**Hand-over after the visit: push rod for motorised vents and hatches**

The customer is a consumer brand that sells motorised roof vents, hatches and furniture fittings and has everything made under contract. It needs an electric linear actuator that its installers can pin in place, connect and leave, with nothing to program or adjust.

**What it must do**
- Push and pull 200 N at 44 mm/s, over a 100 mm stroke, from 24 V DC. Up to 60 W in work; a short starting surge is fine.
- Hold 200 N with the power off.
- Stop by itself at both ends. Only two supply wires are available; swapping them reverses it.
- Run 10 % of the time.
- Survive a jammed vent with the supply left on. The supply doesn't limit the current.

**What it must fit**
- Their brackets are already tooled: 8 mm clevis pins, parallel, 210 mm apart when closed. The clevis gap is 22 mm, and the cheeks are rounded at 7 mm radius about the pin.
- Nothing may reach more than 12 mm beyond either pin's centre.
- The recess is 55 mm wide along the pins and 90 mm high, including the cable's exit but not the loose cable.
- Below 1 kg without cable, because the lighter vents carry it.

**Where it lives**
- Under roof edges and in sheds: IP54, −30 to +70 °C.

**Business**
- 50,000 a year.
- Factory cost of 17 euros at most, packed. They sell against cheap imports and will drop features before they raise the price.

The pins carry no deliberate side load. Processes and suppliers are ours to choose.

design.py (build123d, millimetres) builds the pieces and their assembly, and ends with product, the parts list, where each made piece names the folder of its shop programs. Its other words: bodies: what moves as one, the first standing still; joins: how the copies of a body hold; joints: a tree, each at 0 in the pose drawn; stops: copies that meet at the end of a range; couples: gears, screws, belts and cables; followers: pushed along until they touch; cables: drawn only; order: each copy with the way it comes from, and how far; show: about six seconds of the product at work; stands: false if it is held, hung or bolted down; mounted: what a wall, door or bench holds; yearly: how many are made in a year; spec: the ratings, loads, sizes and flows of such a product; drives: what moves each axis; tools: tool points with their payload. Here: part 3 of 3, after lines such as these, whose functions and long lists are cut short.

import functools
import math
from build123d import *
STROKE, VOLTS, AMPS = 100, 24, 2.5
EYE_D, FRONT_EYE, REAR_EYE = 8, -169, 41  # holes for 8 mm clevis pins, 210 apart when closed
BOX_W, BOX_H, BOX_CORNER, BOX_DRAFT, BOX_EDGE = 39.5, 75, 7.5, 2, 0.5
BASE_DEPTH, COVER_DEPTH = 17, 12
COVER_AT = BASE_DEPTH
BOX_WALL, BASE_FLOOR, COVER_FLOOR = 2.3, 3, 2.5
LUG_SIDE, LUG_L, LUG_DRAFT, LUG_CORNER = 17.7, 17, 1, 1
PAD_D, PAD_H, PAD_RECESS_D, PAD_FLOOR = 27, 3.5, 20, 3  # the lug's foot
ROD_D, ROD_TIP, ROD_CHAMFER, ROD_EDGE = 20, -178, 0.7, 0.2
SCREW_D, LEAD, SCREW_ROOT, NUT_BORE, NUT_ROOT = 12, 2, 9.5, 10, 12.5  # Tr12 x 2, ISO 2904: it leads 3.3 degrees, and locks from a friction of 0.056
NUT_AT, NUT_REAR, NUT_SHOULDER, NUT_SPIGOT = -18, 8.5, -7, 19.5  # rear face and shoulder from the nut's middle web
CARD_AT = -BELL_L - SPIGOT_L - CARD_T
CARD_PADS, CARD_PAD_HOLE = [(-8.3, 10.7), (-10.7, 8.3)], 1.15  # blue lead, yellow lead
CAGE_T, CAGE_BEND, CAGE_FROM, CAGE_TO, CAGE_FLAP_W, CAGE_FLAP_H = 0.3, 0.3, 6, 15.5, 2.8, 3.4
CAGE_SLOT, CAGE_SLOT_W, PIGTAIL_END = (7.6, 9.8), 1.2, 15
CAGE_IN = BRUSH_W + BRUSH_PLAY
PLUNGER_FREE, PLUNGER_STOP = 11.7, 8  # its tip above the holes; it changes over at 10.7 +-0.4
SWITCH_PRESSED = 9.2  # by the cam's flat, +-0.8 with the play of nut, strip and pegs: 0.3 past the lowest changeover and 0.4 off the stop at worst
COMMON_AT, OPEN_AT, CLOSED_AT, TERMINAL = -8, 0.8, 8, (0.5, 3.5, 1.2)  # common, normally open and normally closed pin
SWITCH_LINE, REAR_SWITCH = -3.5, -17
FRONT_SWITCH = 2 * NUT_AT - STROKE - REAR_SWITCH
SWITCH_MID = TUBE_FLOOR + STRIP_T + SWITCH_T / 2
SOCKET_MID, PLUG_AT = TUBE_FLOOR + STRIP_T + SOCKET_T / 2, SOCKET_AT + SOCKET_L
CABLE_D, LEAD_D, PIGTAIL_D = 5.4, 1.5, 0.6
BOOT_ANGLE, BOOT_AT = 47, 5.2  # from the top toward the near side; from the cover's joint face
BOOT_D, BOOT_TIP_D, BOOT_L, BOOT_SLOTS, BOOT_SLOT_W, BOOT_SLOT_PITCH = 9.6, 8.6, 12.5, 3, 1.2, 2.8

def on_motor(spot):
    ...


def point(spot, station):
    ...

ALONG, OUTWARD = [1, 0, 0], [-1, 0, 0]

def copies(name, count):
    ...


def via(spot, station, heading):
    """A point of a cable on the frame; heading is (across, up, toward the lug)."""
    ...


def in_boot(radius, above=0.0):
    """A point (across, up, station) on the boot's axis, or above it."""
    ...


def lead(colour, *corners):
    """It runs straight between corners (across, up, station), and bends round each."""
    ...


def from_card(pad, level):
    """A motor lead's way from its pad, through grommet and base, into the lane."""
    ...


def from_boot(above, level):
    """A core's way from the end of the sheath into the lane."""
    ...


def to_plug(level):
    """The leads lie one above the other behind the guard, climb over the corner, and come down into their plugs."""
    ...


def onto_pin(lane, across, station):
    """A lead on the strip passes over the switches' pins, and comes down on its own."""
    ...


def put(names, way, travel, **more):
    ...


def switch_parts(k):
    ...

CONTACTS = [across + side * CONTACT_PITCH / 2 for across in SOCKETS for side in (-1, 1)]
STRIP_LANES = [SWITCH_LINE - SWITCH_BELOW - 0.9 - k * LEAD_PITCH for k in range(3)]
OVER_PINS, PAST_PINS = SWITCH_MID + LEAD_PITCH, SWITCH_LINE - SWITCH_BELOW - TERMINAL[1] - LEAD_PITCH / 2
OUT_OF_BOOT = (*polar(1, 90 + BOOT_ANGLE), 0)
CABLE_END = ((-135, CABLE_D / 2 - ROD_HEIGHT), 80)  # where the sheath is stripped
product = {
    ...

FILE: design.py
    # One rail: 24 V DC from an outside supply or battery: 1.9 A at the rated load, 2.5 A at the peak, 7.3 A starting or blocked. Its reversing switch is also the stop; red to plus extends the rod.
    # Red core > supply plug > front switch, closed pin to common > yellow lead > motor plug > brush card > bimetal protector > lower cage and brush > armature
    # > upper brush and cage > blue lead > motor plug > rear switch, common to closed pin > supply plug > black core. Each brush has a pigtail to its cage.
    # A white link joins the two open pins, and on each switch a diode leads from the open pin (anode) to the closed one. So a switch that the cam changes over cuts the supply
    # and shorts the motor through the other's diode, which brakes it; the reversed supply drives the rod off through its own diode.
    # Cores and leads are 0.5 mm2 (6 A). They, the plugs, switches and diodes bear 7.3 A for the 5 s that the protector takes to open, in which the winding warms by 55 K.
    # There is no driver, encoder or fan. At 10 % duty the heat leaves through the can; the housing breathes between the cable's cores.
    "cables": [
        {"d": CABLE_D, "finish": "black rubber", "through": [
            *[via(in_boot(radius)[:2], COVER_AT + BOOT_AT, OUT_OF_BOOT) for radius in (BOX_W / 2 - BOX_WALL - 1, BOX_W / 2 + BOOT_L)],
            via((-41.5, 57), 16, (-0.9, -0.3, -0.2)), via((-73, 39), 12, (-0.75, -0.65, 0.1)), via((-105, 2), 34, (-0.5, -0.7, 0.5)), via(*CABLE_END, (-0.5, 0, 0.85))]},
        *[{"d": LEAD_D, "finish": colour, "through": [via((CABLE_END[0][0] + side, CABLE_END[0][1]), CABLE_END[1], (-0.5, 0, 0.85)), via((CABLE_END[0][0] - 12 + 5 * side, CABLE_END[0][1]), CABLE_END[1] + 22, (0.3 * side - 0.5, 0, 0.85))]}
          for side, colour in ((1, "red plastic"), (-1, "black plastic"))],
        lead("yellow", *from_card(CARD_PADS[1], 0), *to_plug(0)),
        lead("blue", *from_card(CARD_PADS[0], 1), *to_plug(1)),
        lead("black", *from_boot(-0.9, 2), *to_plug(2)),
        lead("red", *from_boot(0.9, 3), *to_plug(3)),
        *[{"d": PIGTAIL_D, "finish": "copper", "through": [
            via(on_motor((0, pole * CAGE_SLOT[1])), CARD_AT - CAGE_IN, (0, 0, -1)), via(on_motor((0, pole * (CAGE_SLOT[1] + PIGTAIL_END) / 2)), CARD_AT - CAGE_IN - 2.7, (0, pole, 0)),
            via(on_motor((0, pole * PIGTAIL_END)), CARD_AT - CAGE_IN - CAGE_T, (0, 0, 1))]} for pole in (1, -1)],
        lead("yellow", (CONTACTS[0], SOCKET_MID, 0), (STRIP_LANES[2], OVER_PINS, -5), *onto_pin(STRIP_LANES[2], STRIP_LANES[1], FRONT_SWITCH + COMMON_AT)),
        lead("blue", (CONTACTS[1], SOCKET_MID, 0), (-8.3, SWITCH_MID - 0.4, -5), (-8.3, SWITCH_MID - 0.4, REAR_SWITCH - COMMON_AT + TERMINAL[0] / 2)),
        lead("black", (CONTACTS[2], SOCKET_MID, 0), (STRIP_LANES[1], OVER_PINS, -3.4), *onto_pin(STRIP_LANES[1], STRIP_LANES[1], REAR_SWITCH - CLOSED_AT)),
        lead("red", (CONTACTS[3], SOCKET_MID, 0), (STRIP_LANES[0], OVER_PINS, -5.2), *onto_pin(STRIP_LANES[0], STRIP_LANES[0], FRONT_SWITCH + CLOSED_AT)),
        lead("white", *[(across, SWITCH_MID, station) for across, station in (
            (PAST_PINS + 1, REAR_SWITCH - OPEN_AT - 0.4), (PAST_PINS, REAR_SWITCH - OPEN_AT - 4), (PAST_PINS, FRONT_SWITCH + OPEN_AT + 4), (PAST_PINS + 1, FRONT_SWITCH + OPEN_AT + 0.4))]),
    ],
    "order": [
        {"put": ["Gearbox base-1"]},
        put(copies("Gear pin", 2), ALONG, 30),
        put(["Bearing outer ring-1", "Bearing inner ring-1"], ALONG, 30),
        put("Tube gasket-1", OUTWARD, 20),
        put("Body tube-1", OUTWARD, 20),
        put("Bearing retainer-1", ALONG, 35),
        put(copies("Tube screw", 4), ALONG, 40),
        {"group": "switches", "steps": [  # wired and tested on the bench
            {"put": ["Switch strip-1"]},
            put(copies("Diode", 2), [0, 0, 1], 15), put(switch_parts(1), [0, 0, 1], 15), put(switch_parts(2), [0, 0, 1], 15),
            put("Motor socket-1", [0, 0, 1], 15), put("Supply socket-1", [0, 0, 1], 15)]},
        put("@switches", OUTWARD, 160),
        {"group": "spindle", "steps": [
            {"put": ["Lead screw-1"]},
            put("Drive nut-1", OUTWARD, 150, lead=LEAD, at=point((0, 0), NUT_AT)),
            put("Tip guide-1", OUTWARD, 10), put("Guide washer-1", OUTWARD, 10), put("Guide screw-1", OUTWARD, 15),
            put("Rod-1", OUTWARD, 140),  # screwed on for the last 17 mm
            put("Lock pin-1", [0, 1, 0], 10)]},
        put("@spindle", OUTWARD, 185, aside={"End switch plunger-2": [0, SWITCH_PRESSED - PLUNGER_FREE, 0]}),  # the cam presses the front plunger as it passes
        {"group": "cap", "steps": [{"put": ["Front cap-1"]}, put("Rod seal-1", ALONG, 15), put("Rod bush-1", ALONG, 15), put("Cap gasket-1", ALONG, 10)]},
        put("@cap", OUTWARD, 45),
        put(copies("Cap screw", 4), OUTWARD, 45),
        {"group": "brush gear", "steps": [
            {"put": ["Brush card-1"]}, put(copies("Brush spring", 2), OUTWARD, 10), put(copies("Carbon brush", 2), OUTWARD, 10), put(copies("Brush cage", 2), OUTWARD, 10)]},
        {"group": "stator", "steps": [{"put": ["Motor can-1"]}, put(copies("Magnet", 2), OUTWARD, 60)]},  # a mandrel places them while the glue sets
        {"group": "end cap", "steps": [{"put": ["Motor end cap-1"]}, put("Bush-3", ALONG, 15), put("Motor ring-2", ALONG, 15)]},
        {"group": "motor", "steps": [  # closed, and run on its own plug, before it is fitted
            {"put": ["Motor bell-1"]}, put("Bush-2", OUTWARD, 15), put("Grommet-1", ALONG, 10), put("Thrust washer-1", OUTWARD, 15), put("Motor ring-1", OUTWARD, 15),
            put("@brush gear", OUTWARD, 15), put(copies("Card screw", 2), OUTWARD, 15),  # its leads go through the grommet, and then snap into their plug
            put(["Armature-1", "Winding-1", "Commutator-1"], OUTWARD, 35),  # the brushes are held back meanwhile
            put("@stator", OUTWARD, 80), put("Thrust washer-2", OUTWARD, 15), put("@end cap", OUTWARD, 20), put(copies("Tie screw", 2), ALONG, 80),
            put("Motor pinion-1", ALONG, 10), put("Motor ring-3", ALONG, 20)]},
        {"put": ["@motor"], "path": [[-20, 0, 0], [0, 0, 40]]},  # its plug goes ahead through the slot
        put(copies("Motor screw", 2), ALONG, 30),
        put("Motor plug-1", ALONG, 20),
        {"group": "first gear", "steps": [{"put": ["Compound gear-1"]}, put("Gear bush-1", OUTWARD, 12)]},
        put("@first gear", ALONG, 30),
        {"group": "second gear", "steps": [{"put": ["Compound gear-2"]}, put("Gear bush-2", OUTWARD, 12)]},
        put("@second gear", ALONG, 30),
        put("Output gear-1", ALONG, 30),  # gears and lead screw are greased
        put("Lock nut-1", ALONG, 15),
        put("Gearbox gasket-1", ALONG, 25),
        put("Strain relief-1", ALONG, 20),  # the cable is laid in and plugged before the cover comes, so its cores need no slack
        put("Supply plug-1", ALONG, 20),
        {"group": "cover", "steps": [{"put": ["Gearbox cover-1"]}, put("Bush-1", OUTWARD, 25)]},
        put("@cover", ALONG, 25),
        put(copies("Cover screw", 3), ALONG, 30),
    ],
    "show": [{"move": {"stroke": STROKE}, "seconds": 2.3, "steady": True}, {"move": {"stroke": STROKE}, "seconds": 0.7}, {"move": {"stroke": 0}, "seconds": 2.3, "steady": True}],
    "stands": False,
    "mounted": ["Gearbox cover-1"],  # it swings on a pin through the rear eye, and the front eye is pinned to the load
    "spec": {
        "size": [COVER_AT + COVER_DEPTH + PAD_H + LUG_L - ROD_TIP, None, None],
        "grams": 800,
        "volts": VOLTS, "watts": VOLTS * AMPS, "ip": 54,
        "loads": [{"on": "Rod-1", "newtons": 200, "way": way, "at": point((0, 0), FRONT_EYE)} for way in (ALONG, OUTWARD)],
    },
}
